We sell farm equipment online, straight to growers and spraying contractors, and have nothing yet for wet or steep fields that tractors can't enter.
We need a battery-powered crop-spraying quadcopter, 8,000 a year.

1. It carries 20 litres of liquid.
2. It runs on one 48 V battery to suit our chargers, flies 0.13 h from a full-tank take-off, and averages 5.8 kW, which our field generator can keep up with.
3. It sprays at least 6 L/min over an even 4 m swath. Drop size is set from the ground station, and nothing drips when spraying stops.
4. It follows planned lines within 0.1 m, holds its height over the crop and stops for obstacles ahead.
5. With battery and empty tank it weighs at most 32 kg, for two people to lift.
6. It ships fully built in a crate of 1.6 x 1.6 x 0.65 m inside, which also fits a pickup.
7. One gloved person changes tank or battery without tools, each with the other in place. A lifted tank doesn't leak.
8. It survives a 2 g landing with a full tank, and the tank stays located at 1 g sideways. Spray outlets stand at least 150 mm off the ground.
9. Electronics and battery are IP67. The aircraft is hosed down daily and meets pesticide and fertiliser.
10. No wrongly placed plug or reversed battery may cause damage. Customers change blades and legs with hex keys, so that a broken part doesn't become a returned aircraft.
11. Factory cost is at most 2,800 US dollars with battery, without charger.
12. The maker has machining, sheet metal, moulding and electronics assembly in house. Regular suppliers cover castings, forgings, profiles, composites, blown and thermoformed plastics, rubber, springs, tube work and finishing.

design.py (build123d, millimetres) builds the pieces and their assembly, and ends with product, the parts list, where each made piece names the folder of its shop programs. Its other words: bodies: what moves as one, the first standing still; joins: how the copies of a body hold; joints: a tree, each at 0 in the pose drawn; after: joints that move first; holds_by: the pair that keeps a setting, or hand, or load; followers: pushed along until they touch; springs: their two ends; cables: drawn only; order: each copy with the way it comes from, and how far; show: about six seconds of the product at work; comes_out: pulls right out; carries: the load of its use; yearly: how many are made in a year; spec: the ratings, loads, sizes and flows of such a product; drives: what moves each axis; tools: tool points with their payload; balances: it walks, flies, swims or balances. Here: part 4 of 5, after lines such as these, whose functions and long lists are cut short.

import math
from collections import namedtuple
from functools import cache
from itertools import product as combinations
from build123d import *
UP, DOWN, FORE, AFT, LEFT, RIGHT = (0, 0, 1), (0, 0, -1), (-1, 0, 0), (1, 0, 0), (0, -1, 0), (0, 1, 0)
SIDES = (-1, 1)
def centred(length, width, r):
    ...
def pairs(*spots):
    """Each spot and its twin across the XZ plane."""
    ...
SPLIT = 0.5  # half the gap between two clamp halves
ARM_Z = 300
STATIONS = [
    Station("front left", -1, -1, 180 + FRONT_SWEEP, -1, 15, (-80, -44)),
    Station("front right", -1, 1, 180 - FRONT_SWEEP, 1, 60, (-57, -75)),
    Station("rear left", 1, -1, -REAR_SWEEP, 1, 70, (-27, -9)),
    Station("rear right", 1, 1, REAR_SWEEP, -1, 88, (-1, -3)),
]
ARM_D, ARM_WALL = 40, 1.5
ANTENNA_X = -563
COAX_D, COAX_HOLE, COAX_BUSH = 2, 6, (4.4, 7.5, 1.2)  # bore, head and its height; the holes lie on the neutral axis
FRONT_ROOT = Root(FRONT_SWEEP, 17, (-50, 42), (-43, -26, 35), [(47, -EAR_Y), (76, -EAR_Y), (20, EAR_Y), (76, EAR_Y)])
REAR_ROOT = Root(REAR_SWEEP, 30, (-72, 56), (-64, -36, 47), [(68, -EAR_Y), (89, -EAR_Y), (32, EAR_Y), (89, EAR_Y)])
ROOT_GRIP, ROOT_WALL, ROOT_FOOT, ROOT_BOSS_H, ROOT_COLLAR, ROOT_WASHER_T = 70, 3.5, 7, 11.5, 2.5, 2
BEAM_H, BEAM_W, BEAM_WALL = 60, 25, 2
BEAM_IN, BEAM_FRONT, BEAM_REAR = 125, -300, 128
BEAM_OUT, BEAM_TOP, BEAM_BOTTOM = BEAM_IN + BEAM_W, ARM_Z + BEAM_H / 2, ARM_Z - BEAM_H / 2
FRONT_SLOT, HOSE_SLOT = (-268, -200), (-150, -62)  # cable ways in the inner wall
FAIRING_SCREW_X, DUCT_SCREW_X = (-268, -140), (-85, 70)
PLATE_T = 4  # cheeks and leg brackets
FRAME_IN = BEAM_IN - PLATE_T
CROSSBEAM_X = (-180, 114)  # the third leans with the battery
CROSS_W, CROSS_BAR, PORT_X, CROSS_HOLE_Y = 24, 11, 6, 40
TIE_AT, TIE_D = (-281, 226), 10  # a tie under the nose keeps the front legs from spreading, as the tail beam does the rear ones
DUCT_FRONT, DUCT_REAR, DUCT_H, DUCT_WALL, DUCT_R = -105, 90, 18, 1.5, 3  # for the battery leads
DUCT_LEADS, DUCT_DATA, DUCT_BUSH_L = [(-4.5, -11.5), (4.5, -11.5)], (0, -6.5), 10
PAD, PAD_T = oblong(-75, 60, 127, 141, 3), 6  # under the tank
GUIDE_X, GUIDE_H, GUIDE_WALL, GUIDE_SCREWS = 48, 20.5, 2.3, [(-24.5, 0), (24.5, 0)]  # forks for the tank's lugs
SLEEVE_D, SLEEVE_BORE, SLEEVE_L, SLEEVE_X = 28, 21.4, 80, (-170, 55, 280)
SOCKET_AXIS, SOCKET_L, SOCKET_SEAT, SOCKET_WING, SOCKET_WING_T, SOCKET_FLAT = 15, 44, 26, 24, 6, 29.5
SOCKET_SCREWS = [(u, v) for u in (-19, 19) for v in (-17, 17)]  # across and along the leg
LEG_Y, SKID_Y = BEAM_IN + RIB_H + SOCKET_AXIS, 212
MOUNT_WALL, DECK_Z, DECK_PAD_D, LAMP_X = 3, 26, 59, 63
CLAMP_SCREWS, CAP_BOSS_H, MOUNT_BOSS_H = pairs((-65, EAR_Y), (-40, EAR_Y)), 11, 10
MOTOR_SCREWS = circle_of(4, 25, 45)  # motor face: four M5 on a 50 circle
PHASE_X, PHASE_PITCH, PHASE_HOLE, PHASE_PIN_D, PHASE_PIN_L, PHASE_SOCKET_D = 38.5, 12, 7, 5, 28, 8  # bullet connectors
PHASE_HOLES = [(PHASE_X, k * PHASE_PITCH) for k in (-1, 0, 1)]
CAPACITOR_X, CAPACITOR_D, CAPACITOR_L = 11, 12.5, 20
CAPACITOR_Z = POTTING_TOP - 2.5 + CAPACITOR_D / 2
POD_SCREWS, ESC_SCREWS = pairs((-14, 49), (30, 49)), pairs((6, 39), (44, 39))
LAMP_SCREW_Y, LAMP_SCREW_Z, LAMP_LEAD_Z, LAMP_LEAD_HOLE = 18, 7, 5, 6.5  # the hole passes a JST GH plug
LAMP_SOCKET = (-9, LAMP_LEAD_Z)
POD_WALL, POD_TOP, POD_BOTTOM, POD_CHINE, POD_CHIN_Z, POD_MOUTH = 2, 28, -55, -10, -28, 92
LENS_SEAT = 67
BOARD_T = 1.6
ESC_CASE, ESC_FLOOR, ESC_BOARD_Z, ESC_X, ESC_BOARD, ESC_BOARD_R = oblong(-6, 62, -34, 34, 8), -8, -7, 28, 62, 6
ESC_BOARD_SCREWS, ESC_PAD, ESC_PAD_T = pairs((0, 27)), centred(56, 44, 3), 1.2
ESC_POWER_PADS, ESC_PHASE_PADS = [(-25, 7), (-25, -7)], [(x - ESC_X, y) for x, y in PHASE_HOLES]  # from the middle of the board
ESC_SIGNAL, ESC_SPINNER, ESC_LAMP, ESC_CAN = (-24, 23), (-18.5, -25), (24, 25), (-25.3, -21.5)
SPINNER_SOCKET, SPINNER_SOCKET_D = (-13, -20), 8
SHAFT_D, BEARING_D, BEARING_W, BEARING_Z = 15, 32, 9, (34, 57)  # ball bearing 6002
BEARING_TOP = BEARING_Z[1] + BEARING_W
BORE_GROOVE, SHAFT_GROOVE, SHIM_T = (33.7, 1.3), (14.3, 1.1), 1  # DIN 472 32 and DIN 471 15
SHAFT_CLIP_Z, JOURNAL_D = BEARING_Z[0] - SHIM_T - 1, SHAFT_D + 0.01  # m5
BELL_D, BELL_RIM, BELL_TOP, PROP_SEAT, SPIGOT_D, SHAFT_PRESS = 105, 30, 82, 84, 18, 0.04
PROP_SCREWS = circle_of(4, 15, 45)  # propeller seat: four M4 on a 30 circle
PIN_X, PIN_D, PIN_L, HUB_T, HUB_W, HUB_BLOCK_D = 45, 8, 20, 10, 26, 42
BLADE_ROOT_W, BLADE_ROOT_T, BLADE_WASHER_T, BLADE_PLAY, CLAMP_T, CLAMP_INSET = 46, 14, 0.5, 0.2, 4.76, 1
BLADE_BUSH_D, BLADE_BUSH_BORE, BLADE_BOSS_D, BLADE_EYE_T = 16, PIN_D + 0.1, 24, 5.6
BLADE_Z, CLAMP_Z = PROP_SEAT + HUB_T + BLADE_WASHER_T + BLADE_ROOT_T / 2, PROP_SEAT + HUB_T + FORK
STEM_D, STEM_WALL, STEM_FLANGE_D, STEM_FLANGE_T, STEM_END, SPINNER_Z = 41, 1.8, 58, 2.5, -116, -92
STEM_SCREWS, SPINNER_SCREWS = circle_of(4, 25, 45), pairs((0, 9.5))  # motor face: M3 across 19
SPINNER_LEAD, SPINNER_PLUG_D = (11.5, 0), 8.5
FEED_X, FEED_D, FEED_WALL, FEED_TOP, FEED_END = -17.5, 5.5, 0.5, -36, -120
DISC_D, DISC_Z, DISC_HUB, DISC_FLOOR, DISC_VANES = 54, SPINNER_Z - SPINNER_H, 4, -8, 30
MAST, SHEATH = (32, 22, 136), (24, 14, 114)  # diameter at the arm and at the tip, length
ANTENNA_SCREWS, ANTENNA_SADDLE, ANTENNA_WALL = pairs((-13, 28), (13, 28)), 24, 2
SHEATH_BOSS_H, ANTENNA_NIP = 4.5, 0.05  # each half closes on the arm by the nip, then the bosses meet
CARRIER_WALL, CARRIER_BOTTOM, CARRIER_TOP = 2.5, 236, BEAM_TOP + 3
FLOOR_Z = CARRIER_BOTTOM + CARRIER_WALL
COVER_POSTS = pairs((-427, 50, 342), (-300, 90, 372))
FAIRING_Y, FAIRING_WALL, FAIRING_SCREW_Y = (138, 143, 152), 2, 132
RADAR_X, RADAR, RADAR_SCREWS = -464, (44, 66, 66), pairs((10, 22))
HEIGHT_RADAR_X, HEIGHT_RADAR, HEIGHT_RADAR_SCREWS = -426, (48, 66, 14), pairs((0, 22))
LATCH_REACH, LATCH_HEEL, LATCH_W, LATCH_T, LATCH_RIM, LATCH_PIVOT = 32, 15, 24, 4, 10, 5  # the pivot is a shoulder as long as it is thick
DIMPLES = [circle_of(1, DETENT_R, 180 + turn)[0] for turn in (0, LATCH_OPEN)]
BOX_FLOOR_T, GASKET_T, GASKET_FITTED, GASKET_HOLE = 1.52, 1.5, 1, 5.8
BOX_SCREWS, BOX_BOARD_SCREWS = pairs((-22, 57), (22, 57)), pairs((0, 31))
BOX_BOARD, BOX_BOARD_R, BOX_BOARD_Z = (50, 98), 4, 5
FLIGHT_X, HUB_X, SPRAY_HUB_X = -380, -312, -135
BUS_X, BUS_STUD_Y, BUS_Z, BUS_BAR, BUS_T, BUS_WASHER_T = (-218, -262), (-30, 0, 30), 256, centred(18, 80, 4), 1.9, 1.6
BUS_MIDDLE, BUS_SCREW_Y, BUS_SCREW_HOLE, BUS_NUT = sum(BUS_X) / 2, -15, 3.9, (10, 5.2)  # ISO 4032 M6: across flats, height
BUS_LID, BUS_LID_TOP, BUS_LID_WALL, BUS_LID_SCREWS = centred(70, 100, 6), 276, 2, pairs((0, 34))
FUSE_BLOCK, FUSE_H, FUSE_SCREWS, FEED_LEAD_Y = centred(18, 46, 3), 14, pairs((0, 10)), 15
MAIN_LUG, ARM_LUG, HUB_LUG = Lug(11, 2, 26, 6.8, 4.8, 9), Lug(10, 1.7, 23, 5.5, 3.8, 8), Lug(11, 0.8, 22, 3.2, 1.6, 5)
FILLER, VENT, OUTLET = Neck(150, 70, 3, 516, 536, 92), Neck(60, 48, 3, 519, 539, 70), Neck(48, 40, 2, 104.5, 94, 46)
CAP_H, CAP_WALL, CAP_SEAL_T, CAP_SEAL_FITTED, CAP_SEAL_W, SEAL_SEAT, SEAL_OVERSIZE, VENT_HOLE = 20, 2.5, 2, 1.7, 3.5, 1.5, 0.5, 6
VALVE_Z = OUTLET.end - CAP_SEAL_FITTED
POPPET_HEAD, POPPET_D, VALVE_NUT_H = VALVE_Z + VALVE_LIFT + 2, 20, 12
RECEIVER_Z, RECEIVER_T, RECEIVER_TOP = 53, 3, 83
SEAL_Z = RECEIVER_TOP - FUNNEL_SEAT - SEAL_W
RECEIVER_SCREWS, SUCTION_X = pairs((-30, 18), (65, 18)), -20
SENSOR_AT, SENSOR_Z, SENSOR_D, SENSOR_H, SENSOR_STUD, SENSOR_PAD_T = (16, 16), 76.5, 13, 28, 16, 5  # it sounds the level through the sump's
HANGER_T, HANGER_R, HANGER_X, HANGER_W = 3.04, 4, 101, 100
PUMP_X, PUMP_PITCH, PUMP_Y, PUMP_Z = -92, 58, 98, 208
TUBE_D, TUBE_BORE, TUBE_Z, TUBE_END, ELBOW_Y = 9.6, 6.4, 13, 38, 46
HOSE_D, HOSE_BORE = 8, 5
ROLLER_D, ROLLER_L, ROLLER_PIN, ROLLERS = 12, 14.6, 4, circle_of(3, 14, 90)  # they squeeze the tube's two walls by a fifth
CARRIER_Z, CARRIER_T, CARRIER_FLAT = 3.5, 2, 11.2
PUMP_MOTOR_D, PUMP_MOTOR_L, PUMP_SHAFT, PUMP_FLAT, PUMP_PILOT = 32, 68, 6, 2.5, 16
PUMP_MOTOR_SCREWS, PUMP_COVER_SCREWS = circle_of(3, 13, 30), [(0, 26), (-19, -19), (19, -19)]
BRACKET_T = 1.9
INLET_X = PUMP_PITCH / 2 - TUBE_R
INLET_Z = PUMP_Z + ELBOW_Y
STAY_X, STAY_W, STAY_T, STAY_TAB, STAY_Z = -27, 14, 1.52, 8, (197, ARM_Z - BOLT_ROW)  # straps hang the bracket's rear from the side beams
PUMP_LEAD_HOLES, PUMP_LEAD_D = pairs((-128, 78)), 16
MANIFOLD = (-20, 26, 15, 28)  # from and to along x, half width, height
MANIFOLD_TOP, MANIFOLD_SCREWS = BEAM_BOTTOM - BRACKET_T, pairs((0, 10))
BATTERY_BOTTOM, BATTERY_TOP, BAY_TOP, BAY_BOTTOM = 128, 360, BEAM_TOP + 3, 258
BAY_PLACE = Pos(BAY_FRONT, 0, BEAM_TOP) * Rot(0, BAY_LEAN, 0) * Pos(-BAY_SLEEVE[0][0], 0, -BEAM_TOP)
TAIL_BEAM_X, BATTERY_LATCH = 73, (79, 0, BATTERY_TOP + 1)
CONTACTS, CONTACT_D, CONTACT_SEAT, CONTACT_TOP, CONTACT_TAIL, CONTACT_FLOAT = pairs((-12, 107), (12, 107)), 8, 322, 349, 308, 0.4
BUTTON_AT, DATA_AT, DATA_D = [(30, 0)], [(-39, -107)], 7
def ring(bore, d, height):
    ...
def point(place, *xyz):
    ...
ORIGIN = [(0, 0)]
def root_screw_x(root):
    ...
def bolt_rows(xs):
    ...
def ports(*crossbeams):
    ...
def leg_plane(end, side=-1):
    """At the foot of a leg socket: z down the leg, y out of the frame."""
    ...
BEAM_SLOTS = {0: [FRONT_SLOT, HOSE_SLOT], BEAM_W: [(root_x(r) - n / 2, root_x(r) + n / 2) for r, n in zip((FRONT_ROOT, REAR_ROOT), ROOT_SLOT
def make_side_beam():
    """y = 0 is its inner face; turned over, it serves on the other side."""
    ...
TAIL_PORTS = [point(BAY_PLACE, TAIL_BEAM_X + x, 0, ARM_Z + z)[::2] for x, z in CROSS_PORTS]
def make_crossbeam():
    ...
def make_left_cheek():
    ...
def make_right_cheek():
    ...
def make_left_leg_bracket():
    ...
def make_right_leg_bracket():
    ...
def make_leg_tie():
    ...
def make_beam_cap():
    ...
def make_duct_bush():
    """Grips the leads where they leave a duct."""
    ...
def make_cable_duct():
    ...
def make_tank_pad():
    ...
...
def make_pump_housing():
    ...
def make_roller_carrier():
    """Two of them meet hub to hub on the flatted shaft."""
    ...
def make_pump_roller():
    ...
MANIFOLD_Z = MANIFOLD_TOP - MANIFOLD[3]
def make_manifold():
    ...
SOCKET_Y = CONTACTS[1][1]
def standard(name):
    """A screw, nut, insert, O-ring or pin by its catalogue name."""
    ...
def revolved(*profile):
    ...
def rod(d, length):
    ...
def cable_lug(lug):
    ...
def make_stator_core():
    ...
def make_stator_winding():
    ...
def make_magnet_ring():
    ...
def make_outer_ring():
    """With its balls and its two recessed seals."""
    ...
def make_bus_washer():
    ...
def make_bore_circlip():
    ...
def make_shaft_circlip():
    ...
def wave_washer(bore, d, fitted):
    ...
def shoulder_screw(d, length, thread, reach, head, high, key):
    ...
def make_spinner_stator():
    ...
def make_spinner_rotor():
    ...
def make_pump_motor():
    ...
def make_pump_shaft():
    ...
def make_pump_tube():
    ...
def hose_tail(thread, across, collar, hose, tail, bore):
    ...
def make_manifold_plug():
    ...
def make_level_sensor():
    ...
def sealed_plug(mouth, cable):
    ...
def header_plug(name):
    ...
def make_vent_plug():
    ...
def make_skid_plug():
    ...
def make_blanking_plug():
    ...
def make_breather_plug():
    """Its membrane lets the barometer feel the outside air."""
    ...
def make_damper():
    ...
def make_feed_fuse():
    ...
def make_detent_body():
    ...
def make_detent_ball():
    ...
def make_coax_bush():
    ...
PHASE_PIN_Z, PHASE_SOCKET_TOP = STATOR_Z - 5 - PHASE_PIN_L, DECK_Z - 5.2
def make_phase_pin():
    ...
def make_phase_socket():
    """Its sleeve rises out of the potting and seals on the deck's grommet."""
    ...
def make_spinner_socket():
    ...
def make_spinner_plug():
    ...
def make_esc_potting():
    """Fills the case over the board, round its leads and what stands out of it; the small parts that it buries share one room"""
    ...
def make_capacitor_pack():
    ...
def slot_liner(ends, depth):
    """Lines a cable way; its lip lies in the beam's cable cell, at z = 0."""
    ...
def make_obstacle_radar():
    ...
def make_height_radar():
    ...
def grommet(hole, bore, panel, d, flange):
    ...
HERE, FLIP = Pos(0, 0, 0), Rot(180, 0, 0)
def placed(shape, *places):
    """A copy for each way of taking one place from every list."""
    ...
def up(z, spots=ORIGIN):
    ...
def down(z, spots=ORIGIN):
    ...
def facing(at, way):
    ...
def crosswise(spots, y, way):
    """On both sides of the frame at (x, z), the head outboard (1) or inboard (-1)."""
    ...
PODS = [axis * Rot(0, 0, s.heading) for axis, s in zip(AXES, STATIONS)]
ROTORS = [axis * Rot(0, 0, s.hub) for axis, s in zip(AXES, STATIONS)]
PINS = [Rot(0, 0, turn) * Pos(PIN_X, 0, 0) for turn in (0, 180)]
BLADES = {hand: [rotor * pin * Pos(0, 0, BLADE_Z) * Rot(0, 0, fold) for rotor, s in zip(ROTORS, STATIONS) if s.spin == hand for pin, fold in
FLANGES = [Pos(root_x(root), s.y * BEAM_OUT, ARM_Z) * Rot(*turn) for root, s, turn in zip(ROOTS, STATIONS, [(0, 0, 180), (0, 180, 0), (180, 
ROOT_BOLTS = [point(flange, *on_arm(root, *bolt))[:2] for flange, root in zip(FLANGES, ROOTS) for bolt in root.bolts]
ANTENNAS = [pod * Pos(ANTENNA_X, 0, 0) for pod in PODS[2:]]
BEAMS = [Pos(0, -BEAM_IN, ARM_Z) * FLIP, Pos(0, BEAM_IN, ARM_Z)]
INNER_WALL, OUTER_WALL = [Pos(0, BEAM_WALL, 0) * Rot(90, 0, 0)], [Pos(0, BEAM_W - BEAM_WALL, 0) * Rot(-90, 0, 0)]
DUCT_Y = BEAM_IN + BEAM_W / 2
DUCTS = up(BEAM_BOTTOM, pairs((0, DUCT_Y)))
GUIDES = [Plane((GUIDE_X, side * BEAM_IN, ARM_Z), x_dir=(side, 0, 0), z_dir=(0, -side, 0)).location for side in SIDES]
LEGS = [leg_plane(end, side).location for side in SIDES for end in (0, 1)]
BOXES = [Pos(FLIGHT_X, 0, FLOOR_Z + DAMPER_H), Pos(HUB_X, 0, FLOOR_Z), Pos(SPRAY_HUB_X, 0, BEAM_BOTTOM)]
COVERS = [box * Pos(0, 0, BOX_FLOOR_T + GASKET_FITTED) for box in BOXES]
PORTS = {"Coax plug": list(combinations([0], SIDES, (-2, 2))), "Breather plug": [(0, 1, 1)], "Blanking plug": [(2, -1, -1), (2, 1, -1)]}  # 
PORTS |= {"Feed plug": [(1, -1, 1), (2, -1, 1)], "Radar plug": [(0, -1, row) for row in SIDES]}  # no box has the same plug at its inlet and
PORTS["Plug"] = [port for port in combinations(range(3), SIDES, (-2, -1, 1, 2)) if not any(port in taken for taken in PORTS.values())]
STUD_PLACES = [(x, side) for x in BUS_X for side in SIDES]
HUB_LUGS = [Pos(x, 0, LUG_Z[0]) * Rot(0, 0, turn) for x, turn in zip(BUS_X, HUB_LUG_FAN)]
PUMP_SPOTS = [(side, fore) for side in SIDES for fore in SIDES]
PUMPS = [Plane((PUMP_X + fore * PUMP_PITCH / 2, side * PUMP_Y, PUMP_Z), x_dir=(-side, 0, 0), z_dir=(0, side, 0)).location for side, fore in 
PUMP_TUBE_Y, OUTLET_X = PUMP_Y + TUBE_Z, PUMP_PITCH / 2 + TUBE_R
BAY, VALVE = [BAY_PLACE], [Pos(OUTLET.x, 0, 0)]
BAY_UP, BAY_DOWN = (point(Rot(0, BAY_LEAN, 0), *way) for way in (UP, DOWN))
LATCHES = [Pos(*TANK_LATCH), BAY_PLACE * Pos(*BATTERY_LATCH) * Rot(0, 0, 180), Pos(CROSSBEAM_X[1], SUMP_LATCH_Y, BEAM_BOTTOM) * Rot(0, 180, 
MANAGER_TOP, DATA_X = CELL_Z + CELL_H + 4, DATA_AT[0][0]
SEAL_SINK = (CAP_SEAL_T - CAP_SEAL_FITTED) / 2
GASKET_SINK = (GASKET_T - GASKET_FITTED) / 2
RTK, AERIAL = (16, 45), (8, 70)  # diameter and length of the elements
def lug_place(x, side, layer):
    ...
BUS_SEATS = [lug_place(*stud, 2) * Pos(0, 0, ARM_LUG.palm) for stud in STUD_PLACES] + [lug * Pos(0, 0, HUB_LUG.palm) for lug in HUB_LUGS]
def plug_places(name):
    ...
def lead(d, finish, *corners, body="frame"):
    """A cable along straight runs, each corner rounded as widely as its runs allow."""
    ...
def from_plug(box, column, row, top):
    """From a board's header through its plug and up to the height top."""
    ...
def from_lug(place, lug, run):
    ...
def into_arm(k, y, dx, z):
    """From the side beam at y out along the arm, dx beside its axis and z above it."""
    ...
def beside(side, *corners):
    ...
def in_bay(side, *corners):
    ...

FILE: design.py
def arm_cables(k):
    s, rear = STATIONS[k], STATIONS[k].x > 0
    board = ESC_BOARD_Z + BOARD_T

    def in_pod(*corners):
        return [point(PODS[k], *corner) for corner in corners]

    cables = []
    for pole, (x, finish) in enumerate(zip(BUS_X, POLE_COLOURS)):
        if rear:
            way = from_lug(lug_place(x, s.y, 1), ARM_LUG, 22) + beside(s.y, *[[(-224, 108, 301.5), (-212, 144, 301.5)], [(-256, 108, 301.5), (-244, 138.5, 301.5)]][pole]) + into_arm(k, (144, 138.5)[pole], (-10, 0)[pole], 1.5)
        else:
            way = from_lug(lug_place(x, s.y, 2), ARM_LUG, 24) + beside(s.y, *[[(-222, 100, 291.5)], [(-236, 104, 291.5)]][pole]) + into_arm(k, (122, 123)[pole], (4, -3)[pole], -8.5)
        px, py = ESC_POWER_PADS[pole]
        cables.append(lead(5, finish, *way, *in_pod((-90, py, 9), (ESC_X + px, py, 12), (ESC_X + px, py, board))))
        cables.append(lead(2.5, finish, *in_pod((CAPACITOR_X, py, CAPACITOR_Z), (ESC_X + px, py, CAPACITOR_Z), (ESC_X + px, py, board))))
    if rear:
        way = from_plug(1, 1, s.y, 304) + beside(s.y, (-240, 100, 296.7), (-232, 145, 296.7)) + into_arm(k, 145, -14, -3.3)
    else:
        way = from_plug(1, 1, s.y * 2, 291.5) + beside(s.y, (-216, 90, 291.5)) + into_arm(k, 124, 11, -8.5)
    px, py = ESC_SIGNAL
    cables.append(lead(4, "black rubber", *way, *in_pod((-90, 13, 2), (-26, 13.5, 7), (ESC_X + px, py, 17), (ESC_X + px, py, board))))
    if rear:
        way = beside(s.y, (PUMP_X - OUTLET_X, PUMP_TUBE_Y, 292)) + into_arm(k, 118, -2, -8)
    else:
        way = beside(s.y, (PUMP_X + OUTLET_X, PUMP_TUBE_Y, 308), (-98, 114, 308), (-135, 137, 308)) + into_arm(k, 137, 0, 8)
    cables.append(lead(HOSE_D, HOSE, (*way[0][:2], PUMP_Z + TUBE_END + 12), *way, *in_pod((-90, 0, 6), (FEED_X, 0, 6), (FEED_X, 0, FEED_TOP))))
    (px, py), (x, y) = ESC_SPINNER, SPINNER_LEAD
    cables.append(lead(3, "black rubber", *in_pod((ESC_X + px, py, board), (ESC_X + px, py, 16), (*SPINNER_SOCKET, 16), (*SPINNER_SOCKET, SPLIT + 4))))
    slack = [(*spot, -39) for spot in (SPINNER_SOCKET, (28, -20), (28, 22), (0, 22), (0, 0))]  # the lower shell hangs on it while the plug is pushed home
    cables.append(lead(3, "black rubber", *in_pod((*SPINNER_SOCKET, SPLIT - 26), *slack, (0, 0, -60), (x, y, -78), (x, y, SPINNER_Z))))
    px, py = ESC_LAMP
    cables.append(lead(2, "black rubber", *in_pod((ESC_X + px, py, board), (ESC_X + px, py, 9), (ESC_X + px - 2, 0, LAMP_LEAD_Z), (LAMP_X + 14, 0, LAMP_LEAD_Z), (LAMP_X + 14, *LAMP_SOCKET), (LAMP_X + BOARD_T, *LAMP_SOCKET))))
    for column, lane, end in [(1, 141, MAST[2] - ANTENNA_WALL - RTK[1]), (-1, 137.5, AERIAL[1] + ANTENNA_WALL - SHEATH[2])] * rear:
        way = from_plug(0, column, s.y * 2, 318 - 3.2 * column) + beside(s.y, (-262, 66 - 3.2 * column, 312), (-249 + 2.2 * column, 104, 296.7), (-240, lane, 296.7)) + into_arm(k, lane, 133 - lane, -3.3)
        round_arm = [(ANTENNA_X, column * y, column * z) for y, z in ((0, 0), (28.5, 0), (28.5, 12), (0, 33))]
        cables.append(lead(COAX_D, "black rubber", *way, *in_pod(*round_arm, (ANTENNA_X, 0, end))))
    return cables


def frame_cables():
    cables, duct, data = [], BEAM_BOTTOM + DUCT_LEADS[0][1], BEAM_BOTTOM + DUCT_DATA[1]
    for side in SIDES:
        for pole, (x, finish) in enumerate(zip(BUS_X, POLE_COLOURS)):
            pin, lane = CONTACTS[2 * pole][0], DUCT_Y + DUCT_LEADS[pole][0]
            way = from_lug(lug_place(x, side, 0), MAIN_LUG, (40, 74)[pole]) + beside(side, ((-146, -150)[pole], lane, duct), (120, lane, duct)) + in_bay(side, (pin, SOCKET_Y, 270), (pin, SOCKET_Y, CONTACT_TAIL))
            cables.append(lead(7, finish, *way))
            cables.append(lead(7, finish, *in_bay(side, (pin, SOCKET_Y - 5.5, 346), (pin, 68, 346), (pin, 68, MANAGER_TOP)), body="battery"))
        button = BUTTON_AT[0][0]
        cables.append(lead(1.5, POLE_COLOURS[side > 0], *in_bay(side, (button, 2.5, BATTERY_TOP - 16), (button, 2.5, MANAGER_TOP)), body="battery"))
        for fore in SIDES:
            x, hole = PUMP_X + fore * PUMP_PITCH / 2, (PUMP_LEAD_HOLES[1][0] + 3 * fore, PUMP_LEAD_HOLES[1][1])
            cables.append(lead(4, "black rubber", *from_plug(2, fore, side * 2, 322), *beside(side, (*hole, 322), (*hole, 241), (x, 44, 238), (x, 44, PUMP_Z + PUMP_MOTOR_D / 2 - 1))))
    for place, finish in zip(HUB_LUGS, POLE_COLOURS):
        way = from_lug(place, HUB_LUG, 7)
        cables.append(lead(2, finish, *way, (*way[-1][:2], FLOOR_Z + FUSE_H)))
    cables += [
        lead(4, "black rubber", (BUS_MIDDLE + FUSE_BLOCK[0][0], FEED_LEAD_Y, FLOOR_Z + FUSE_H / 2), (-279, FEED_LEAD_Y, FLOOR_Z + FUSE_H / 2), (-279, FEED_LEAD_Y, 298), *from_plug(1, -1, 1, 298)[::-1]),
        lead(4, "black rubber", *from_plug(0, 1, -1, 304), *from_plug(1, -1, -1, 304)[::-1]),
        lead(4, "black rubber", *from_plug(0, -1, -1, 300), (RADAR_X + RADAR[0] / 2, -22, 298)),
        lead(4, "black rubber", *from_plug(0, -1, 1, 304), (HEIGHT_RADAR_X, 0, 304), (HEIGHT_RADAR_X, 0, CARRIER_BOTTOM)),
        lead(4, "black rubber", *from_plug(1, -1, 2, 337), (-170, 22, 337), *from_plug(2, -1, 1, 326)[::-1]),
        lead(4, "black rubber", *from_plug(1, -1, -2, 300), (-250, -70, 262), (-192, -76, 261), (-148, -DUCT_Y, data), (120, -DUCT_Y, data), *in_bay(-1, (DATA_X, SOCKET_Y, 270), (DATA_X, SOCKET_Y, BAY_TOP - 12))),
        lead(2, "black rubber", *in_bay(-1, (DATA_X, SOCKET_Y, BAY_TOP + 8), (DATA_X, SOCKET_Y, 351), (DATA_X, 60, 351), (DATA_X, 60, MANAGER_TOP)), body="battery"),
        lead(4, "black rubber", *from_plug(2, 1, 1, 327), (-128, 83, 327), (-128, 83, 250), (-146, 80, 230), (-146, 70, 180), (-45, SENSOR_AT[1], SENSOR_Z + 14), (SENSOR_AT[0] - SENSOR_D / 2, SENSOR_AT[1], SENSOR_Z + 14)),
        lead(13, "black rubber", (SUCTION_X, 0, RECEIVER_Z + 31), (SUCTION_X, 0, 118), (PUMP_X, 0, 182), (PUMP_X, 0, MANIFOLD_Z - 29)),
    ]
    return cables + [lead(HOSE_D, HOSE, (PUMP_X + fore * INLET_X, side * (MANIFOLD[2] + 25), INLET_Z), (PUMP_X + fore * INLET_X, side * PUMP_Y, INLET_Z)) for side, fore in PUMP_SPOTS]


POLE_COLOURS, HOSE = ("red silicone", "black silicone"), "white silicone"


# ================================================================ Names, bodies and order of assembly


def some(name, count, group=0):
    """The copies of a piece that belong to one of several like groups."""
    return [f"{name}-{group * count + k + 1}" for k in range(count)]


def one(name, k=0):
    return f"{name}-{k + 1}"


def each(k, *names):
    return [one(name, k) for name in names]


def put(copies, way=None, travel=40):
    return {"put": copies, "from": list(way), "travel": travel} if way else {"put": copies}


def aside(name, steps, way, travel):
    """Builds a group on the bench, then puts it in."""
    return [{"group": name, "steps": steps}, put([f"@{name}"], way, travel)]


def blade_names(k):
    hand = STATIONS[k].spin
    return some("Blade CCW" if hand > 0 else "Blade CW", 2, sum(s.spin == hand for s in STATIONS[:k]))


def arm_names(k):
    end = "Rear" if k > 1 else "Front"
    return each(k % 2, f"{end} arm", f"{end} clamp A", f"{end} clamp B")

def arm_order(k):
    s, (tube, half_a, half_b) = STATIONS[k], arm_names(k)
    out = Vector(1, 0, 0).rotate(Axis.Z, s.heading)
    upper, lower = (half_a, half_b) if k in (0, 3) else (half_b, half_a)
    bearings = [each(2 * k + n, "Bearing outer ring", "Bearing inner ring") for n in (0, 1)]
    bell = [put(each(k, "Motor bell")), put(each(k, "Motor shaft"), UP, 70), put(each(k, "Magnet ring"), DOWN, 50)]
    motor = [put(each(k, "Motor base")), put(bearings[0], UP, 50), put(each(k, "Bearing spacer"), UP), put(each(k, "Inner spacer"), UP), put(bearings[1], UP), put(each(k, "Bore circlip"), UP),
             put(each(k, "Stator core", "Stator winding"), UP, 50), put(some("Phase pin", 3, k), DOWN), *aside(f"bell {k + 1}", bell, UP, 60), put(each(k, "Shaft shim"), DOWN), put(each(k, "Shaft circlip"), DOWN)]
    board = [put(each(k, "ESC board")), put(some("Phase socket", 3, k), UP)]  # its leads are soldered on the bench, and fed down the arm as the case goes up onto the motor's pins
    controller = [put(each(k, "ESC case")), put(each(k, "Atomizer socket"), DOWN), put(each(k, "Thermal pad"), UP), *aside(f"speed controller board {k + 1}", board, UP, 40), put(some("ESC board screw", 2, k), UP),
                  {"put": each(k, "ESC potting"), "in_place": "poured"}, put(each(k, "Capacitor pack"), UP)]
    atomizer = [put(each(k, "Atomizer stem")), put(each(k, "Atomizer motor stator", "Atomizer motor rotor"), DOWN), put(some("Atomizer motor screw", 2, k), UP, 50),
                put(each(k, "Feed tube"), UP, 80)]
    shell = [put(each(k, "Pod lower")), *[put([screen], screen_plane(side).z_dir.rotate(Axis.Z, s.heading), 10) for screen, side in zip(some("Vent screen", 2, k), SIDES)],
             *aside(f"atomizer {k + 1}", atomizer, DOWN, 30), put(some("Stem screw", 4, k), DOWN, 100)]
    steps = [put([tube]), put([*each(k, "Motor mount"), upper], UP), put([*each(k, "Mount cap"), lower], DOWN), put(some("Mount screw", 4, k), DOWN),
             put(some("Root bolt", 4, k), UP), put(some("Root nut", 4, k), DOWN), put(some("Phase grommet", 3, k), UP), put(each(k, "Pod upper"), UP, 50),
             *aside(f"motor {k + 1}", motor, UP, 30), put(some("Motor screw", 4, k), DOWN),
             *aside(f"speed controller {k + 1}", controller, DOWN, 40), put(some("ESC screw", 4, k), DOWN),
             put(each(k, "Atomizer plug"), DOWN), *aside(f"lower shell {k + 1}", shell, DOWN, 50), put(some("Pod screw", 4, k), DOWN, 70), put(each(k, "Spray disc"), DOWN), put(each(k, "Disc nut"), DOWN),
             put(each(k, "Lamp board"), out), put(each(k, "Lamp lens"), out, 50), put(some("Lamp screw", 2, k), out)]
    if k > 1:
        n = k - 2
        steps += [put([bush], out.rotate(Axis.Z, 90 * side), 10) for bush, side in zip(some("Coax bush", 2, n), SIDES)]
        steps += [*aside(f"mast {n + 1}", [put(each(n, "Antenna mast")), put(each(n, "RTK antenna"), DOWN, 150)], UP, 40),
                  *aside(f"aerial {n + 1}", [put(each(n, "Aerial sheath")), put(each(n, "Radio aerial"), UP, 130)], DOWN, 40), put(some("Antenna screw", 4, n), DOWN)]
    washers = [put(some("Root washer", 6, k - 2), (0, -s.y, 0))] * (k > 1)
    return [*aside(f"{s.name} arm", steps, (0, s.y, 0), 40), *washers, put(some("Root screw", 6, k), (0, -s.y, 0), 45)]


def propeller_order(k):
    washers = some("Blade washer", 4, k)
    blades = [step for blade, bush in zip(blade_names(k), some("Blade bush", 2, k)) for step in aside(f"bushed {blade}", [put([blade]), put([bush], UP)], UP, 40)]
    return [put(each(k, "Propeller hub"), UP), put(washers[::2], UP), *blades, put(washers[1::2], UP), put(each(k, "Propeller clamp"), UP),
            put(some("Propeller screw", 4, k) + some("Blade bolt", 2, k), UP)]


def beam_order(k, side):
    out, inward = (0, side, 0), (0, -side, 0)
    return [put(each(k, *LINERS[:2], "Tank guide"), inward), put(each(k, *LINERS[2:]), out), put(some("Guide screw", 2, k), inward)]


def skid_order(k, side):
    skid, out = ("Left skid-1", "Right skid-1")[k], (0, side, 0)
    steps = [put([skid]), {"put": some("Skid sleeve", 3, k), "along": skid}, *[put([copy], -leg_plane(end, side).z_dir, 60) for name in ("Leg socket", "Skid plug") for end, copy in enumerate(some(name, 2, k))]]
    return [*aside(f"skid {k + 1}", steps, out, 60), put(some("Socket screw", 8, k), out), put(some("Leg bolt", 2, k), out, 50)]


def pump_order(k):
    out, inward = (0, PUMP_SPOTS[k][0], 0), (0, -PUMP_SPOTS[k][0], 0)
    carriers = some("Roller carrier", 2, k)
    rotor = [put(carriers[:1]), put(some("Roller pin", 3, k), out), put(some("Pump roller", 3, k), out), put(carriers[1:], out)]
    tube = [put(each(k, "Pump tube")), put(each(k, "Inlet elbow", "Outlet barb"), UP, 20)]
    return [{"put": each(k, "Pump motor", "Pump motor shaft"), "path": [[0, 30 * inward[1], 0], [0, 0, -60]]}, put(each(k, "Pump housing"), out), put(some("Pump motor screw", 3, k), out),
            *aside(f"pump rotor {k + 1}", rotor, out, 40), *aside(f"pump tube {k + 1}", tube, out, 40), put(each(k, "Pump cover"), out), put(some("Pump cover screw", 3, k), out)]


def latch_order(k):
    """The sump latch is slid into its groove from behind."""
    out = Plane(LATCHES[k]).z_dir
    latch = {"put": each(k, "Latch"), "path": [[14, 0, 0], [0, 0, -200]]} if out.Z < 0 else put(each(k, "Latch"), out)
    return [latch, *[put(each(k, *names), out, 200) for names in (["Latch washer"], ["Latch screw"], ["Detent body", "Detent ball"])]]


def box_order(k, cover, board):
    plugs = [one(name, n) for name, places in PORTS.items() for n, (box, *_) in enumerate(places) if box == k]
    lid = [put([cover]), put([board], DOWN), put(some("Board screw", 2, k), DOWN)]
    if k == 0:  # the dampers' studs close the flight computer
        lid += [put(["Box gasket-1"], DOWN), put(["Box floor-1"], DOWN), put(some("Damper", 4), DOWN)]
        return [*aside("flight computer", lid, UP, 120), put(some("Damper screw", 4), DOWN, 20), put(plugs, UP, 100)]
    return [put(each(k, "Box floor"), UP, 120), put(each(k, "Box gasket"), UP, 120), *aside(f"box {k + 1}", lid, UP, 120), put(some("Box screw", 4, k - 1), DOWN, 20), put(plugs, UP, 100)]


BOX_COVERS = ["Flight cover-1", "Hub cover-1", "Hub cover-2"]
FOUR = range(4)
FRAME_ORDER = [put(["Left cheek-1", "Left leg bracket-1"]), put(["Side beam-1"], LEFT), put(some("Crossbeam", 3) + ["Leg tie-1"], RIGHT), put(some("Beam screw", 8) + some("Tail screw", 4) + ["Tie screw-1"], LEFT, 50),
               put(["Right cheek-1", "Right leg bracket-1"], RIGHT), put(["Side beam-2"], RIGHT), put(some("Beam screw", 8, 1) + some("Tail screw", 4, 1) + ["Tie screw-2"], RIGHT, 50),
               put(["Beam cap-1", "Beam cap-2"], FORE), put(some("Cable duct", 2), DOWN), put(some("Duct screw", 4), DOWN), put(some("Tank pad", 2), UP),
               put(some("Duct bush", 4)[::2], FORE, 20), put(some("Duct bush", 4)[1::2], AFT, 20)]
LINERS = ["Nose liner", "Hose liner", "Front root liner", "Rear root liner"]
MANIFOLD_ORDER = [put(["Manifold-1"]), put(["Manifold plug-1"], AFT), put(["Suction tail-1"], DOWN), *[put(each(k, "Hose tail"), (0, PUMP_SPOTS[k][0], 0)) for k in FOUR]]
PUMP_SET_ORDER = [put(["Pump bracket-1"]), *box_order(2, BOX_COVERS[2], "Spray board-1"), *aside("manifold", MANIFOLD_ORDER, DOWN, 100), put(some("Manifold screw", 2), UP),
                  put(some("Grommet", 2), UP), *[step for k in FOUR for step in pump_order(k)],
                  *[put(each(k, name), (0, side * way, 0), 20) for k, side in enumerate(SIDES) for name, way in (("Pump stay", 1), ("Stay bolt", 1), ("Stay nut", -1))]]
RECEIVER_ORDER = [put(["Receiver base-1"]), put(["Receiver-1"], UP), put(["Receiver seal-1", "Level sensor-1"], UP), put(["Funnel-1", "Sensor pad-1"], UP),
                  put(["Receiver hanger-1"], DOWN, 20), put(some("Receiver screw", 4), DOWN)]
BAY_ORDER = [put(["Battery bay-1"]), put(["Latch insert-2"], BAY_UP), put(some("Contact pin", 4) + ["Data contact-1"], BAY_DOWN, 100), put(some("Socket cap", 2), BAY_DOWN, 80), put(some("Socket cap screw", 4), BAY_DOWN, 80)]
NOSE_ORDER = [put(["Nose carrier-1"]), put(some("Bus nut", 6) + ["Feed fuse-1"], UP, 100), put(some("Fuse screw", 2), DOWN), put(["Obstacle radar-1"], UP, 120), put(some("Radar screw", 2), DOWN),
              *box_order(0, BOX_COVERS[0], "Flight board-1"), *box_order(1, BOX_COVERS[1], "Hub board-1"), put(["Height radar-1"], DOWN), put(some("Radar screw", 2, 1), UP, 120),
              put(some("Bus bar", 2), UP, 100), put(some("Bar screw", 2), UP, 100)]
WIRING_ORDER = [put(some("Battery lug", 4) + some("Hub lug", 2), UP, 100), put(some("Arm lug", 4), UP, 100), put(some("Arm lug", 4, 1), UP, 100),
                put(some("Bus washer", 6), UP, 100), put(some("Bus screw", 4) + some("Hub feed screw", 2), UP, 100), put(["Bus lid-1"], UP, 100), put(some("Bus lid screw", 2), UP, 100)]
LID_ORDER = [put(["Battery lid-1"]), put(some("Lid screw seal", 4), BAY_DOWN), put(some("Handle seal", 2), BAY_UP), put(["Battery handle-1", "Battery button-1"], BAY_UP), put(some("Handle screw", 2) + ["Button nut-1"], BAY_DOWN)]
BATTERY_ORDER = [put(["Battery case-1"]), put(some("Contact sleeve", 4) + ["Data pad-1"], BAY_UP), put(some("Cell pad", 4), BAY_UP, 180), put(["Cell stack-1", "Battery manager-1"], BAY_UP, 240), put(["Battery gasket-1"], BAY_UP),
                 *aside("battery lid", LID_ORDER, BAY_UP, 40), put(some("Lid screw", 4), BAY_UP), put(some("Battery bumper", 4), BAY_DOWN)]
VALVE_ORDER = [put(["Valve body-1"]), *aside("poppet", [put(["Poppet-1"]), put(["Valve ring-1"], DOWN)], UP, 50), put(["Valve spring-1"], UP), put(["Strainer-1"], UP, 60), put(["Outlet seal-1"], UP, 60)]
NECKS = {"Filler neck": FILLER, "Vent neck": VENT, "Outlet neck": OUTLET}
TANK_ORDER = [put(["Tank-1"]), put(["Filler neck-1", "Vent neck-1"], UP), put(["Outlet neck-1"], DOWN), *aside("valve", VALVE_ORDER, DOWN, 50), *aside("filler cap", [put(["Filler cap-1"]), put(["Filler seal-1"], DOWN)], UP, 40),
              *aside("vent cap", [put(["Vent cap-1"]), put(["Vent seal-1"], DOWN), put(["Vent plug-1"], UP)], UP, 40)]


def made(material, finish, *names, **more):
    return {name: {"folder": name.lower().replace(" ", "_"), "material": material, "finish": finish, **more} for name in names}


def bought(what, material, finish, grams, **more):
    return {"bought": what, "material": material, "finish": finish, "grams": grams, **more}


def threads(male, d, pitch, z0, z1, spots=ORIGIN):
    return [{"male": male, "d": d, "pitch": pitch, "from": [x, y, z0], "to": [x, y, z1]} for x, y in spots]


# Machine screws go in with thread-locking compound, hose fittings with thread sealant: neither is listed as a join
STANDARD = {
    "ISO4762 M5x40": ["Beam screw", "Leg bolt"], "ISO4762 M5x35": ["Root screw"], "ISO4762 M5x30": ["Root bolt"], "ISO4762 M5x20": ["Mount screw"], "ISO4762 M5x16": ["Tail screw", "Tie screw"],
    "ISO4762 M5x10": ["Motor screw", "Handle screw"], "ISO4762 M4x40": ["Propeller screw"], "ISO4762 M4x16": ["Socket screw"], "ISO4762 M4x10": ["Bracket screw", "Hanger screw", "Stay bolt"],
    "ISO4762 M3x8": ["ESC screw", "Lamp screw", "Radar screw", "Fuse screw"], "ISO4762 M3x6": ["ESC board screw", "Atomizer motor screw", "Damper screw"],
    "ISO4762 M6x16": ["Bus screw"], "ISO4762 M6x12": ["Hub feed screw"], "ISO7380 M4x10": ["Carrier screw", "Bay screw"], "ISO10642 M3x10": ["Pump motor screw"],
    "TAPPING 2.9x16": ["Pod screw"], "TAPPING 2.9x13": ["Box screw"], "TAPPING 2.9x9.5": ["Stem screw", "Board screw", "Pump cover screw", "Manifold screw", "Socket cap screw", "Lid screw"],
    "TAPPING 3.5x16": ["Receiver screw"], "TAPPING 3.5x13": ["Antenna screw", "Cover screw", "Fairing screw"], "TAPPING 3.5x9.5": ["Duct screw", "Guide screw", "Stay screw", "Bar screw", "Bus lid screw"],
    "ISO10511 M4": ["Stay nut"], "ISO10511 M5": ["Root nut"], "ISO10511 M6": ["Disc nut"], "ISO4032 M6": ["Bus nut"], "INSERT M4x6": ["Latch insert"], "ISO2338 4x18": ["Roller pin"],
    "BEARING 6002": ["Bearing outer ring", "Bearing inner ring"], "ORING 13x2": ["Valve ring"], "ORING 6x1": ["Handle seal"], "ORING 3.5x1": ["Lid screw seal"],
}
CATALOGUE = {name: code for code, names in STANDARD.items() for name in names}


def stock(name, *places):
    return placed(standard(CATALOGUE[name]), *places)


if __name__ == "__main__":
    assembly = Compound(children=[
        *placed(make_side_beam(), BEAMS),  # Side beam
        *placed(make_crossbeam(), up(ARM_Z, [(x, 0) for x in CROSSBEAM_X]) + [BAY_PLACE * Pos(TAIL_BEAM_X, 0, ARM_Z)]),  # Crossbeam
        HERE * make_left_cheek(),  # Left cheek-1
        HERE * make_right_cheek(),  # Right cheek-1
        HERE * make_left_leg_bracket(),  # Left leg bracket-1
        HERE * make_right_leg_bracket(),  # Right leg bracket-1
        *stock("Beam screw", crosswise(ports(0, 1), BEAM_OUT, 1)),  # Beam screw
        *stock("Tail screw", crosswise(TAIL_PORTS, BEAM_IN, 1)),  # Tail screw
        Pos(TIE_AT[0], 0, TIE_AT[1]) * make_leg_tie(),  # Leg tie-1
        *stock("Tie screw", crosswise([TIE_AT], BEAM_IN, 1)),  # Tie screw
        *placed(make_beam_cap(), BEAMS, [Plane.YZ.offset(BEAM_FRONT).location]),  # Beam cap
        *placed(slot_liner(FRONT_SLOT, BEAM_WALL + PLATE_T), BEAMS, INNER_WALL),  # Nose liner
        *placed(slot_liner(HOSE_SLOT, BEAM_WALL + 1), BEAMS, INNER_WALL),  # Hose liner
        *placed(slot_liner(BEAM_SLOTS[BEAM_W][0], BEAM_WALL), BEAMS, OUTER_WALL),  # Front root liner
        *placed(slot_liner(BEAM_SLOTS[BEAM_W][1], BEAM_WALL), BEAMS, OUTER_WALL),  # Rear root liner
        *placed(make_cable_duct(), DUCTS),  # Cable duct
        *placed(make_duct_bush(), DUCTS, [Pos(DUCT_FRONT, 0, 0), Pos(DUCT_REAR, 0, 0) * Rot(0, 0, 180)]),  # Duct bush
        *stock("Duct screw", DUCTS, down(-DUCT_WALL, [(x, 0) for x in DUCT_SCREW_X])),  # Duct screw
        *placed(make_tank_pad(), up(BEAM_TOP) + down(BEAM_TOP + PAD_T)),  # Tank pad
        *placed(make_tank_guide(), GUIDES),  # Tank guide
        *stock("Guide screw", GUIDES, up(GUIDE_WALL, GUIDE_SCREWS)),  # Guide screw
        HERE * make_left_skid(),  # Left skid-1
        HERE * make_right_skid(),  # Right skid-1
        *placed(make_skid_sleeve(), [facing((x - SLEEVE_L / 2, side * SKID_Y, SLEEVE_D / 2), AFT) for side in SIDES for x in SLEEVE_X]),  # Skid sleeve
        *placed(make_leg_socket(), LEGS),  # Leg socket
        *placed(make_skid_plug(), LEGS, up(-SOCKET_SEAT, [(0, SOCKET_AXIS)])),  # Skid plug
        *stock("Socket screw", LEGS, [facing((u, SOCKET_WING_T, v), RIGHT) for u, v in SOCKET_SCREWS]),  # Socket screw
        *stock("Leg bolt", LEGS, [facing((0, SOCKET_FLAT, 0), RIGHT)]),  # Leg bolt
        *placed(make_front_arm(), PODS[:2]),  # Front arm
        *placed(make_rear_arm(), PODS[2:]),  # Rear arm
        *placed(make_front_clamp_a(), FLANGES[:2]),  # Front clamp A
        *placed(make_front_clamp_b(), FLANGES[:2]),  # Front clamp B
        *placed(make_rear_clamp_a(), FLANGES[2:]),  # Rear clamp A
        *placed(make_rear_clamp_b(), FLANGES[2:]),  # Rear clamp B
        *stock("Root bolt", up(ARM_Z + ROOT_BOSS_H, ROOT_BOLTS)),  # Root bolt
        *stock("Root nut", down(ARM_Z - ROOT_BOSS_H, ROOT_BOLTS)),  # Root nut
        *stock("Root screw", crosswise(bolt_rows(root_screw_x(FRONT_ROOT)), FRAME_IN, -1) + crosswise(bolt_rows(root_screw_x(REAR_ROOT)), BEAM_IN - ROOT_WASHER_T, -1)),  # Root screw
        *placed(ring(5.3, 15, ROOT_WASHER_T), crosswise(bolt_rows(root_screw_x(REAR_ROOT)), BEAM_IN, -1)),  # Root washer
        *placed(make_antenna_mast(), ANTENNAS),  # Antenna mast
        *placed(make_aerial_sheath(), ANTENNAS, [FLIP]),  # Aerial sheath
        *placed(rod(*RTK), ANTENNAS, down(MAST[2] - ANTENNA_WALL)),  # RTK antenna
        *placed(rod(*AERIAL), ANTENNAS, up(ANTENNA_WALL - SHEATH[2])),  # Radio aerial
        *stock("Antenna screw", ANTENNAS, down(-SHEATH_BOSS_H, ANTENNA_SCREWS)),  # Antenna screw
        *placed(make_coax_bush(), ANTENNAS, crosswise(ORIGIN, ARM_D / 2, 1)),  # Coax bush
        *placed(make_motor_mount(), PODS),  # Motor mount
        *placed(grommet(PHASE_HOLE, PHASE_PIN_D, 3, 10, 1.5), PODS, up(DECK_Z - 1, PHASE_HOLES)),  # Phase grommet
        *placed(make_capacitor_pack(), PODS, up(CAPACITOR_Z, [(CAPACITOR_X, 0)])),  # Capacitor pack
        *placed(make_mount_cap(), PODS, [FLIP]),  # Mount cap
        *stock("Mount screw", PODS, down(-CAP_BOSS_H, CLAMP_SCREWS)),  # Mount screw
        *placed(make_pod_upper(), PODS),  # Pod upper
        *placed(make_pod_lower(), PODS),  # Pod lower
        *stock("Pod screw", PODS, down(SPLIT - 2.5, POD_SCREWS)),  # Pod screw
        *placed(make_vent_screen(), PODS, [screen_plane(side).location for side in SIDES]),  # Vent screen
        *placed(make_lamp_lens(), PODS),  # Lamp lens
        *placed(make_lamp_board(), PODS, [Plane.YZ.offset(LAMP_X).location]),  # Lamp board
        *stock("Lamp screw", PODS, [Plane.YZ.location], up(LENS_SEAT, LAMP_BOARD_HOLES)),  # Lamp screw
        *placed(make_esc_case(), PODS),  # ESC case
        *placed(make_thermal_pad(), PODS, up((ESC_FLOOR + ESC_BOARD_Z - ESC_PAD_T) / 2, [(ESC_X, 0)])),  # Thermal pad
        *placed(make_esc_board(), PODS, up(ESC_BOARD_Z, [(ESC_X, 0)])),  # ESC board
        *stock("ESC board screw", PODS, up(ESC_BOARD_Z + BOARD_T, ESC_BOSSES)),  # ESC board screw
        *placed(make_phase_socket(), PODS, up(0, PHASE_HOLES)),  # Phase socket
        *placed(make_esc_potting(), PODS),  # ESC potting
        *placed(make_spinner_socket(), PODS, up(SPLIT - 3, [SPINNER_SOCKET])),  # Atomizer socket
        *placed(make_spinner_plug(), PODS, up(SPLIT - 3, [SPINNER_SOCKET])),  # Atomizer plug
        *stock("ESC screw", PODS, down(SPLIT - 3, ESC_SCREWS)),  # ESC screw
        *placed(make_motor_base(), PODS),  # Motor base
        *stock("Motor screw", PODS, down(DECK_Z - 4, MOTOR_SCREWS)),  # Motor screw
        *placed(make_outer_ring(), PODS, [Pos(0, 0, z) for z in BEARING_Z]),  # Bearing outer ring
        *placed(ring(SHAFT_D, 20.4, BEARING_W), PODS, [Pos(0, 0, z) for z in BEARING_Z]),  # Bearing inner ring
        *placed(make_bearing_spacer(), PODS, up(BEARING_Z[0] + BEARING_W)),  # Bearing spacer
        *placed(make_inner_spacer(), PODS, up(BEARING_Z[0] + BEARING_W)),  # Inner spacer
        *placed(make_bore_circlip(), PODS, up(BEARING_TOP + 0.1)),  # Bore circlip
        *placed(make_stator_core(), PODS),  # Stator core
        *placed(make_stator_winding(), PODS),  # Stator winding
        *placed(make_phase_pin(), PODS, up(PHASE_PIN_Z, PHASE_HOLES)),  # Phase pin
        *placed(make_motor_bell(), ROTORS),  # Motor bell
        *placed(make_magnet_ring(), ROTORS),  # Magnet ring
        *placed(make_motor_shaft(), ROTORS),  # Motor shaft
        *placed(ring(SHAFT_D + 0.1, 21, SHIM_T), ROTORS, up(BEARING_Z[0] - SHIM_T)),  # Shaft shim
        *placed(make_shaft_circlip(), ROTORS, up(SHAFT_CLIP_Z)),  # Shaft circlip
        *placed(make_propeller_hub(), ROTORS, up(PROP_SEAT)),  # Propeller hub
        *placed(make_propeller_clamp(), ROTORS, up(CLAMP_Z)),  # Propeller clamp
        *stock("Propeller screw", ROTORS, up(CLAMP_Z + CLAMP_T, PROP_SCREWS)),  # Propeller screw
        *placed(shoulder_screw(PIN_D, PIN_L, 6, 11, 13, 5.5, 4), ROTORS, PINS, up(PROP_SEAT + HUB_T)),  # Blade bolt
        *placed(ring(8.4, BLADE_BOSS_D, BLADE_WASHER_T), ROTORS, PINS, up(PROP_SEAT + HUB_T) + up(CLAMP_Z - BLADE_WASHER_T)),  # Blade washer
        *placed(make_blade_ccw(), BLADES[1]),  # Blade CCW
        *placed(make_blade_cw(), BLADES[-1]),  # Blade CW
        *placed(make_blade_bush(), ROTORS, PINS, up(BLADE_Z - BLADE_ROOT_T / 2)),  # Blade bush
        *placed(make_atomizer_stem(), PODS),  # Atomizer stem
        *stock("Stem screw", PODS, down(POD_BOTTOM - STEM_FLANGE_T, STEM_SCREWS)),  # Stem screw
        *placed(make_spinner_stator(), PODS, down(SPINNER_Z)),  # Atomizer motor stator
        *placed(make_spinner_rotor(), PODS, down(SPINNER_Z)),  # Atomizer motor rotor
        *stock("Atomizer motor screw", PODS, up(SPINNER_Z + 2.5, SPINNER_SCREWS)),  # Atomizer motor screw
        *placed(make_feed_tube(), PODS, up(FEED_END, [(FEED_X, 0)])),  # Feed tube
        *placed(make_spray_disc(), PODS, up(DISC_Z)),  # Spray disc
        *stock("Disc nut", PODS, down(DISC_Z - DISC_HUB)),  # Disc nut
        HERE * make_nose_carrier(),  # Nose carrier-1
        *stock("Carrier screw", up(CARRIER_TOP, CARRIER_SCREWS)),  # Carrier screw
        HERE * make_nose_cover(),  # Nose cover-1
        *stock("Cover screw", [Pos(x, y, top - 2.5) * FLIP for x, y, top in COVER_POSTS]),  # Cover screw
        HERE * make_left_fairing(),  # Left fairing-1
        HERE * make_right_fairing(),  # Right fairing-1
        *stock("Fairing screw", up(CARRIER_TOP + FAIRING_WALL, FAIRING_SCREWS)),  # Fairing screw
        Pos(RADAR_X, 0, FLOOR_Z) * make_obstacle_radar(),  # Obstacle radar-1
        Pos(HEIGHT_RADAR_X, 0, CARRIER_BOTTOM) * make_height_radar(),  # Height radar-1
        *stock("Radar screw", down(CARRIER_BOTTOM, shifted(RADAR_SCREWS, RADAR_X)) + up(FLOOR_Z, shifted(HEIGHT_RADAR_SCREWS, HEIGHT_RADAR_X))),  # Radar screw
        *placed(make_box_floor(), BOXES),  # Box floor
        *placed(make_box_gasket(), BOXES, up(BOX_FLOOR_T - GASKET_SINK)),  # Box gasket
        COVERS[0] * make_flight_cover(),  # Flight cover-1
        *placed(make_hub_cover(), COVERS[1:]),  # Hub cover
        COVERS[0] * Pos(0, 0, BOX_BOARD_Z) * make_flight_board(),  # Flight board-1
        COVERS[1] * Pos(0, 0, BOX_BOARD_Z) * make_hub_board(),  # Hub board-1
        COVERS[2] * Pos(0, 0, BOX_BOARD_Z) * make_spray_board(),  # Spray board-1
        *stock("Board screw", COVERS, down(BOX_BOARD_Z, BOX_BOARD_SCREWS)),  # Board screw
        *stock("Box screw", [box * Pos(0, 0, -t) for box, t in zip(BOXES[1:], (CARRIER_WALL, BRACKET_T))], down(0, BOX_SCREWS)),  # Box screw
        *placed(make_damper(), up(FLOOR_Z, shifted(BOX_SCREWS, FLIGHT_X))),  # Damper
        *stock("Damper screw", down(CARRIER_BOTTOM, shifted(BOX_SCREWS, FLIGHT_X))),  # Damper screw
        *placed(header_plug("Plug"), plug_places("Plug")),  # Plug
        *placed(header_plug("Feed plug"), plug_places("Feed plug")),  # Feed plug
        *placed(header_plug("Radar plug"), plug_places("Radar plug")),  # Radar plug
        *placed(sealed_plug(centred(5.4, 5.4, 1.5), COAX_D), plug_places("Coax plug")),  # Coax plug
        *placed(make_blanking_plug(), plug_places("Blanking plug")),  # Blanking plug
        *placed(make_breather_plug(), plug_places("Breather plug")),  # Breather plug
        *stock("Bus nut", down(BUS_Z, BUS_STUDS)),  # Bus nut
        *placed(make_bus_bar(), up(BUS_Z, [(x, 0) for x in BUS_X])),  # Bus bar
        *placed(cable_lug(MAIN_LUG), [lug_place(*stud, 0) for stud in STUD_PLACES]),  # Battery lug
        *placed(cable_lug(ARM_LUG), [lug_place(*stud, layer) for layer in (1, 2) for stud in STUD_PLACES]),  # Arm lug
        *placed(cable_lug(HUB_LUG), HUB_LUGS),  # Hub lug
        *placed(make_bus_washer(), BUS_SEATS),  # Bus washer
        *stock("Bus screw", BUS_SEATS[:4], up(BUS_WASHER_T)),  # Bus screw
        *stock("Hub feed screw", BUS_SEATS[4:], up(BUS_WASHER_T)),  # Hub feed screw
        *stock("Bar screw", up(BUS_Z + BUS_T, BUS_POSTS[:2])),  # Bar screw
        Pos(BUS_MIDDLE, 0, FLOOR_Z) * make_feed_fuse(),  # Feed fuse-1
        *stock("Fuse screw", down(CARRIER_BOTTOM, shifted(FUSE_SCREWS, BUS_MIDDLE))),  # Fuse screw
        Pos(BUS_MIDDLE, 0, 0) * make_bus_lid(),  # Bus lid-1
        *stock("Bus lid screw", up(BUS_Z + BUS_LID_WALL, BUS_POSTS[2:])),  # Bus lid screw
        *placed(make_latch(), LATCHES),  # Latch
        *placed(make_detent_body(), LATCHES, up(0, DIMPLES[:1])),  # Detent body
        *placed(make_detent_ball(), LATCHES, up(0, DIMPLES[:1])),  # Detent ball
        *stock("Latch insert", LATCHES[:2]),  # Latch insert
        *placed(wave_washer(LATCH_PIVOT + 0.3, 9, LATCH_PIVOT - LATCH_T), LATCHES, up(LATCH_T)),  # Latch washer
        *placed(shoulder_screw(LATCH_PIVOT, LATCH_PIVOT, 4, 6, 9, 2.5, 2.5), LATCHES),  # Latch screw
        HERE * make_tank(),  # Tank-1
        Pos(FILLER.x, 0, FILLER.end) * make_filler_neck(),  # Filler neck-1
        Pos(VENT.x, 0, VENT.end) * make_vent_neck(),  # Vent neck-1
        Pos(OUTLET.x, 0, OUTLET.end) * FLIP * make_outlet_neck(),  # Outlet neck-1
        Pos(FILLER.x, 0, FILLER.end + CAP_SEAL_FITTED) * make_filler_cap(),  # Filler cap-1
        Pos(FILLER.x, 0, FILLER.end - SEAL_SINK) * make_filler_seal(),  # Filler seal-1
        Pos(VENT.x, 0, VENT.end + CAP_SEAL_FITTED) * make_vent_cap(),  # Vent cap-1
        Pos(VENT.x, 0, VENT.end - SEAL_SINK) * make_vent_seal(),  # Vent seal-1
        Pos(VENT.x, 0, VENT.end + CAP_SEAL_FITTED) * make_vent_plug(),  # Vent plug-1
        *placed(make_valve_body(), VALVE),  # Valve body
        *placed(make_outlet_seal(), VALVE, up(VALVE_Z - SEAL_SINK)),  # Outlet seal
        *placed(make_strainer(), VALVE),  # Strainer
        *placed(make_poppet(), VALVE),  # Poppet

        *stock("Valve ring", VALVE, up(POPPET_HEAD - 1)),  # Valve ring
        *placed(make_valve_spring(), VALVE, up(POPPET_HEAD + 2)),  # Valve spring
        HERE * make_receiver(),  # Receiver-1
        HERE * make_receiver_base(),  # Receiver base-1
        *placed(revolved((11, 0), (14.7, 0), (15.15, 0.8), (15.15, 7), (13.5, 7), (13.5, 2), (11.5, 2), (11.5, 6), (9.8, 5)), VALVE, up(SEAL_Z)),  # Receiver seal
        *placed(make_funnel(), VALVE, up(RECEIVER_TOP)),  # Funnel
        Pos(*SENSOR_AT, SENSOR_Z) * make_level_sensor(),  # Level sensor-1
        Pos(*SENSOR_AT, SENSOR_Z + SENSOR_H) * make_sensor_pad(),  # Sensor pad-1
        HERE * make_receiver_hanger(),  # Receiver hanger-1
        *stock("Receiver screw", down(RECEIVER_Z - HANGER_T, RECEIVER_SCREWS)),  # Receiver screw
        *stock("Hanger screw", down(BEAM_BOTTOM - HANGER_T, pairs((CROSSBEAM_X[1], CROSS_HOLE_Y)))),  # Hanger screw
        HERE * make_pump_bracket(),  # Pump bracket-1
        *stock("Bracket screw", down(MANIFOLD_TOP, CARRIER_SCREWS)),  # Bracket screw
        *placed(make_pump_stay(), [Pos(STAY_X, 0, 0) * Rot(0, 0, turn) for turn in (180, 0)]),  # Pump stay
        *stock("Stay bolt", crosswise([(STAY_X, STAY_Z[0])], PUMP_Y + STAY_T, 1)),  # Stay bolt
        *stock("Stay nut", crosswise([(STAY_X, STAY_Z[0])], PUMP_Y - BRACKET_T, -1)),  # Stay nut
        *stock("Stay screw", crosswise([(STAY_X, STAY_Z[1])], BEAM_IN - STAY_T, -1)),  # Stay screw
        *placed(grommet(PUMP_LEAD_D, 12, 2, 21, 2), up(BEAM_BOTTOM, PUMP_LEAD_HOLES)),  # Grommet
        Pos(PUMP_X, 0, 0) * make_manifold(),  # Manifold-1
        *stock("Manifold screw", up(BEAM_BOTTOM, shifted(MANIFOLD_SCREWS, PUMP_X))),  # Manifold screw
        facing((PUMP_X + MANIFOLD[1], 0, INLET_Z), AFT) * make_manifold_plug(),  # Manifold plug-1
        facing((PUMP_X, 0, MANIFOLD_Z), DOWN) * hose_tail(13.157, 17, 6, 9, 23, 7),  # Suction tail-1
        *placed(hose_tail(10, 14, 5, 6, 20, 4), [facing((PUMP_X + fore * INLET_X, side * MANIFOLD[2], INLET_Z), (0, side, 0)) for side, fore in PUMP_SPOTS]),  # Hose tail
        *placed(make_pump_motor(), PUMPS, up(-BRACKET_T)),  # Pump motor
        *placed(make_pump_shaft(), PUMPS, up(-BRACKET_T)),  # Pump motor shaft
        *placed(make_pump_housing(), PUMPS),  # Pump housing
        *stock("Pump motor screw", PUMPS, up(3, PUMP_MOTOR_SCREWS)),  # Pump motor screw
        *placed(make_roller_carrier(), PUMPS, [Pos(0, 0, CARRIER_Z), Pos(0, 0, 2 * TUBE_Z - CARRIER_Z) * Rot(0, 180, 0)]),  # Roller carrier
        *stock("Roller pin", PUMPS, up(TUBE_Z - 9, ROLLERS)),  # Roller pin
        *placed(make_pump_roller(), PUMPS, up(TUBE_Z - ROLLER_L / 2, ROLLERS)),  # Pump roller
        *placed(make_pump_tube(), PUMPS),  # Pump tube
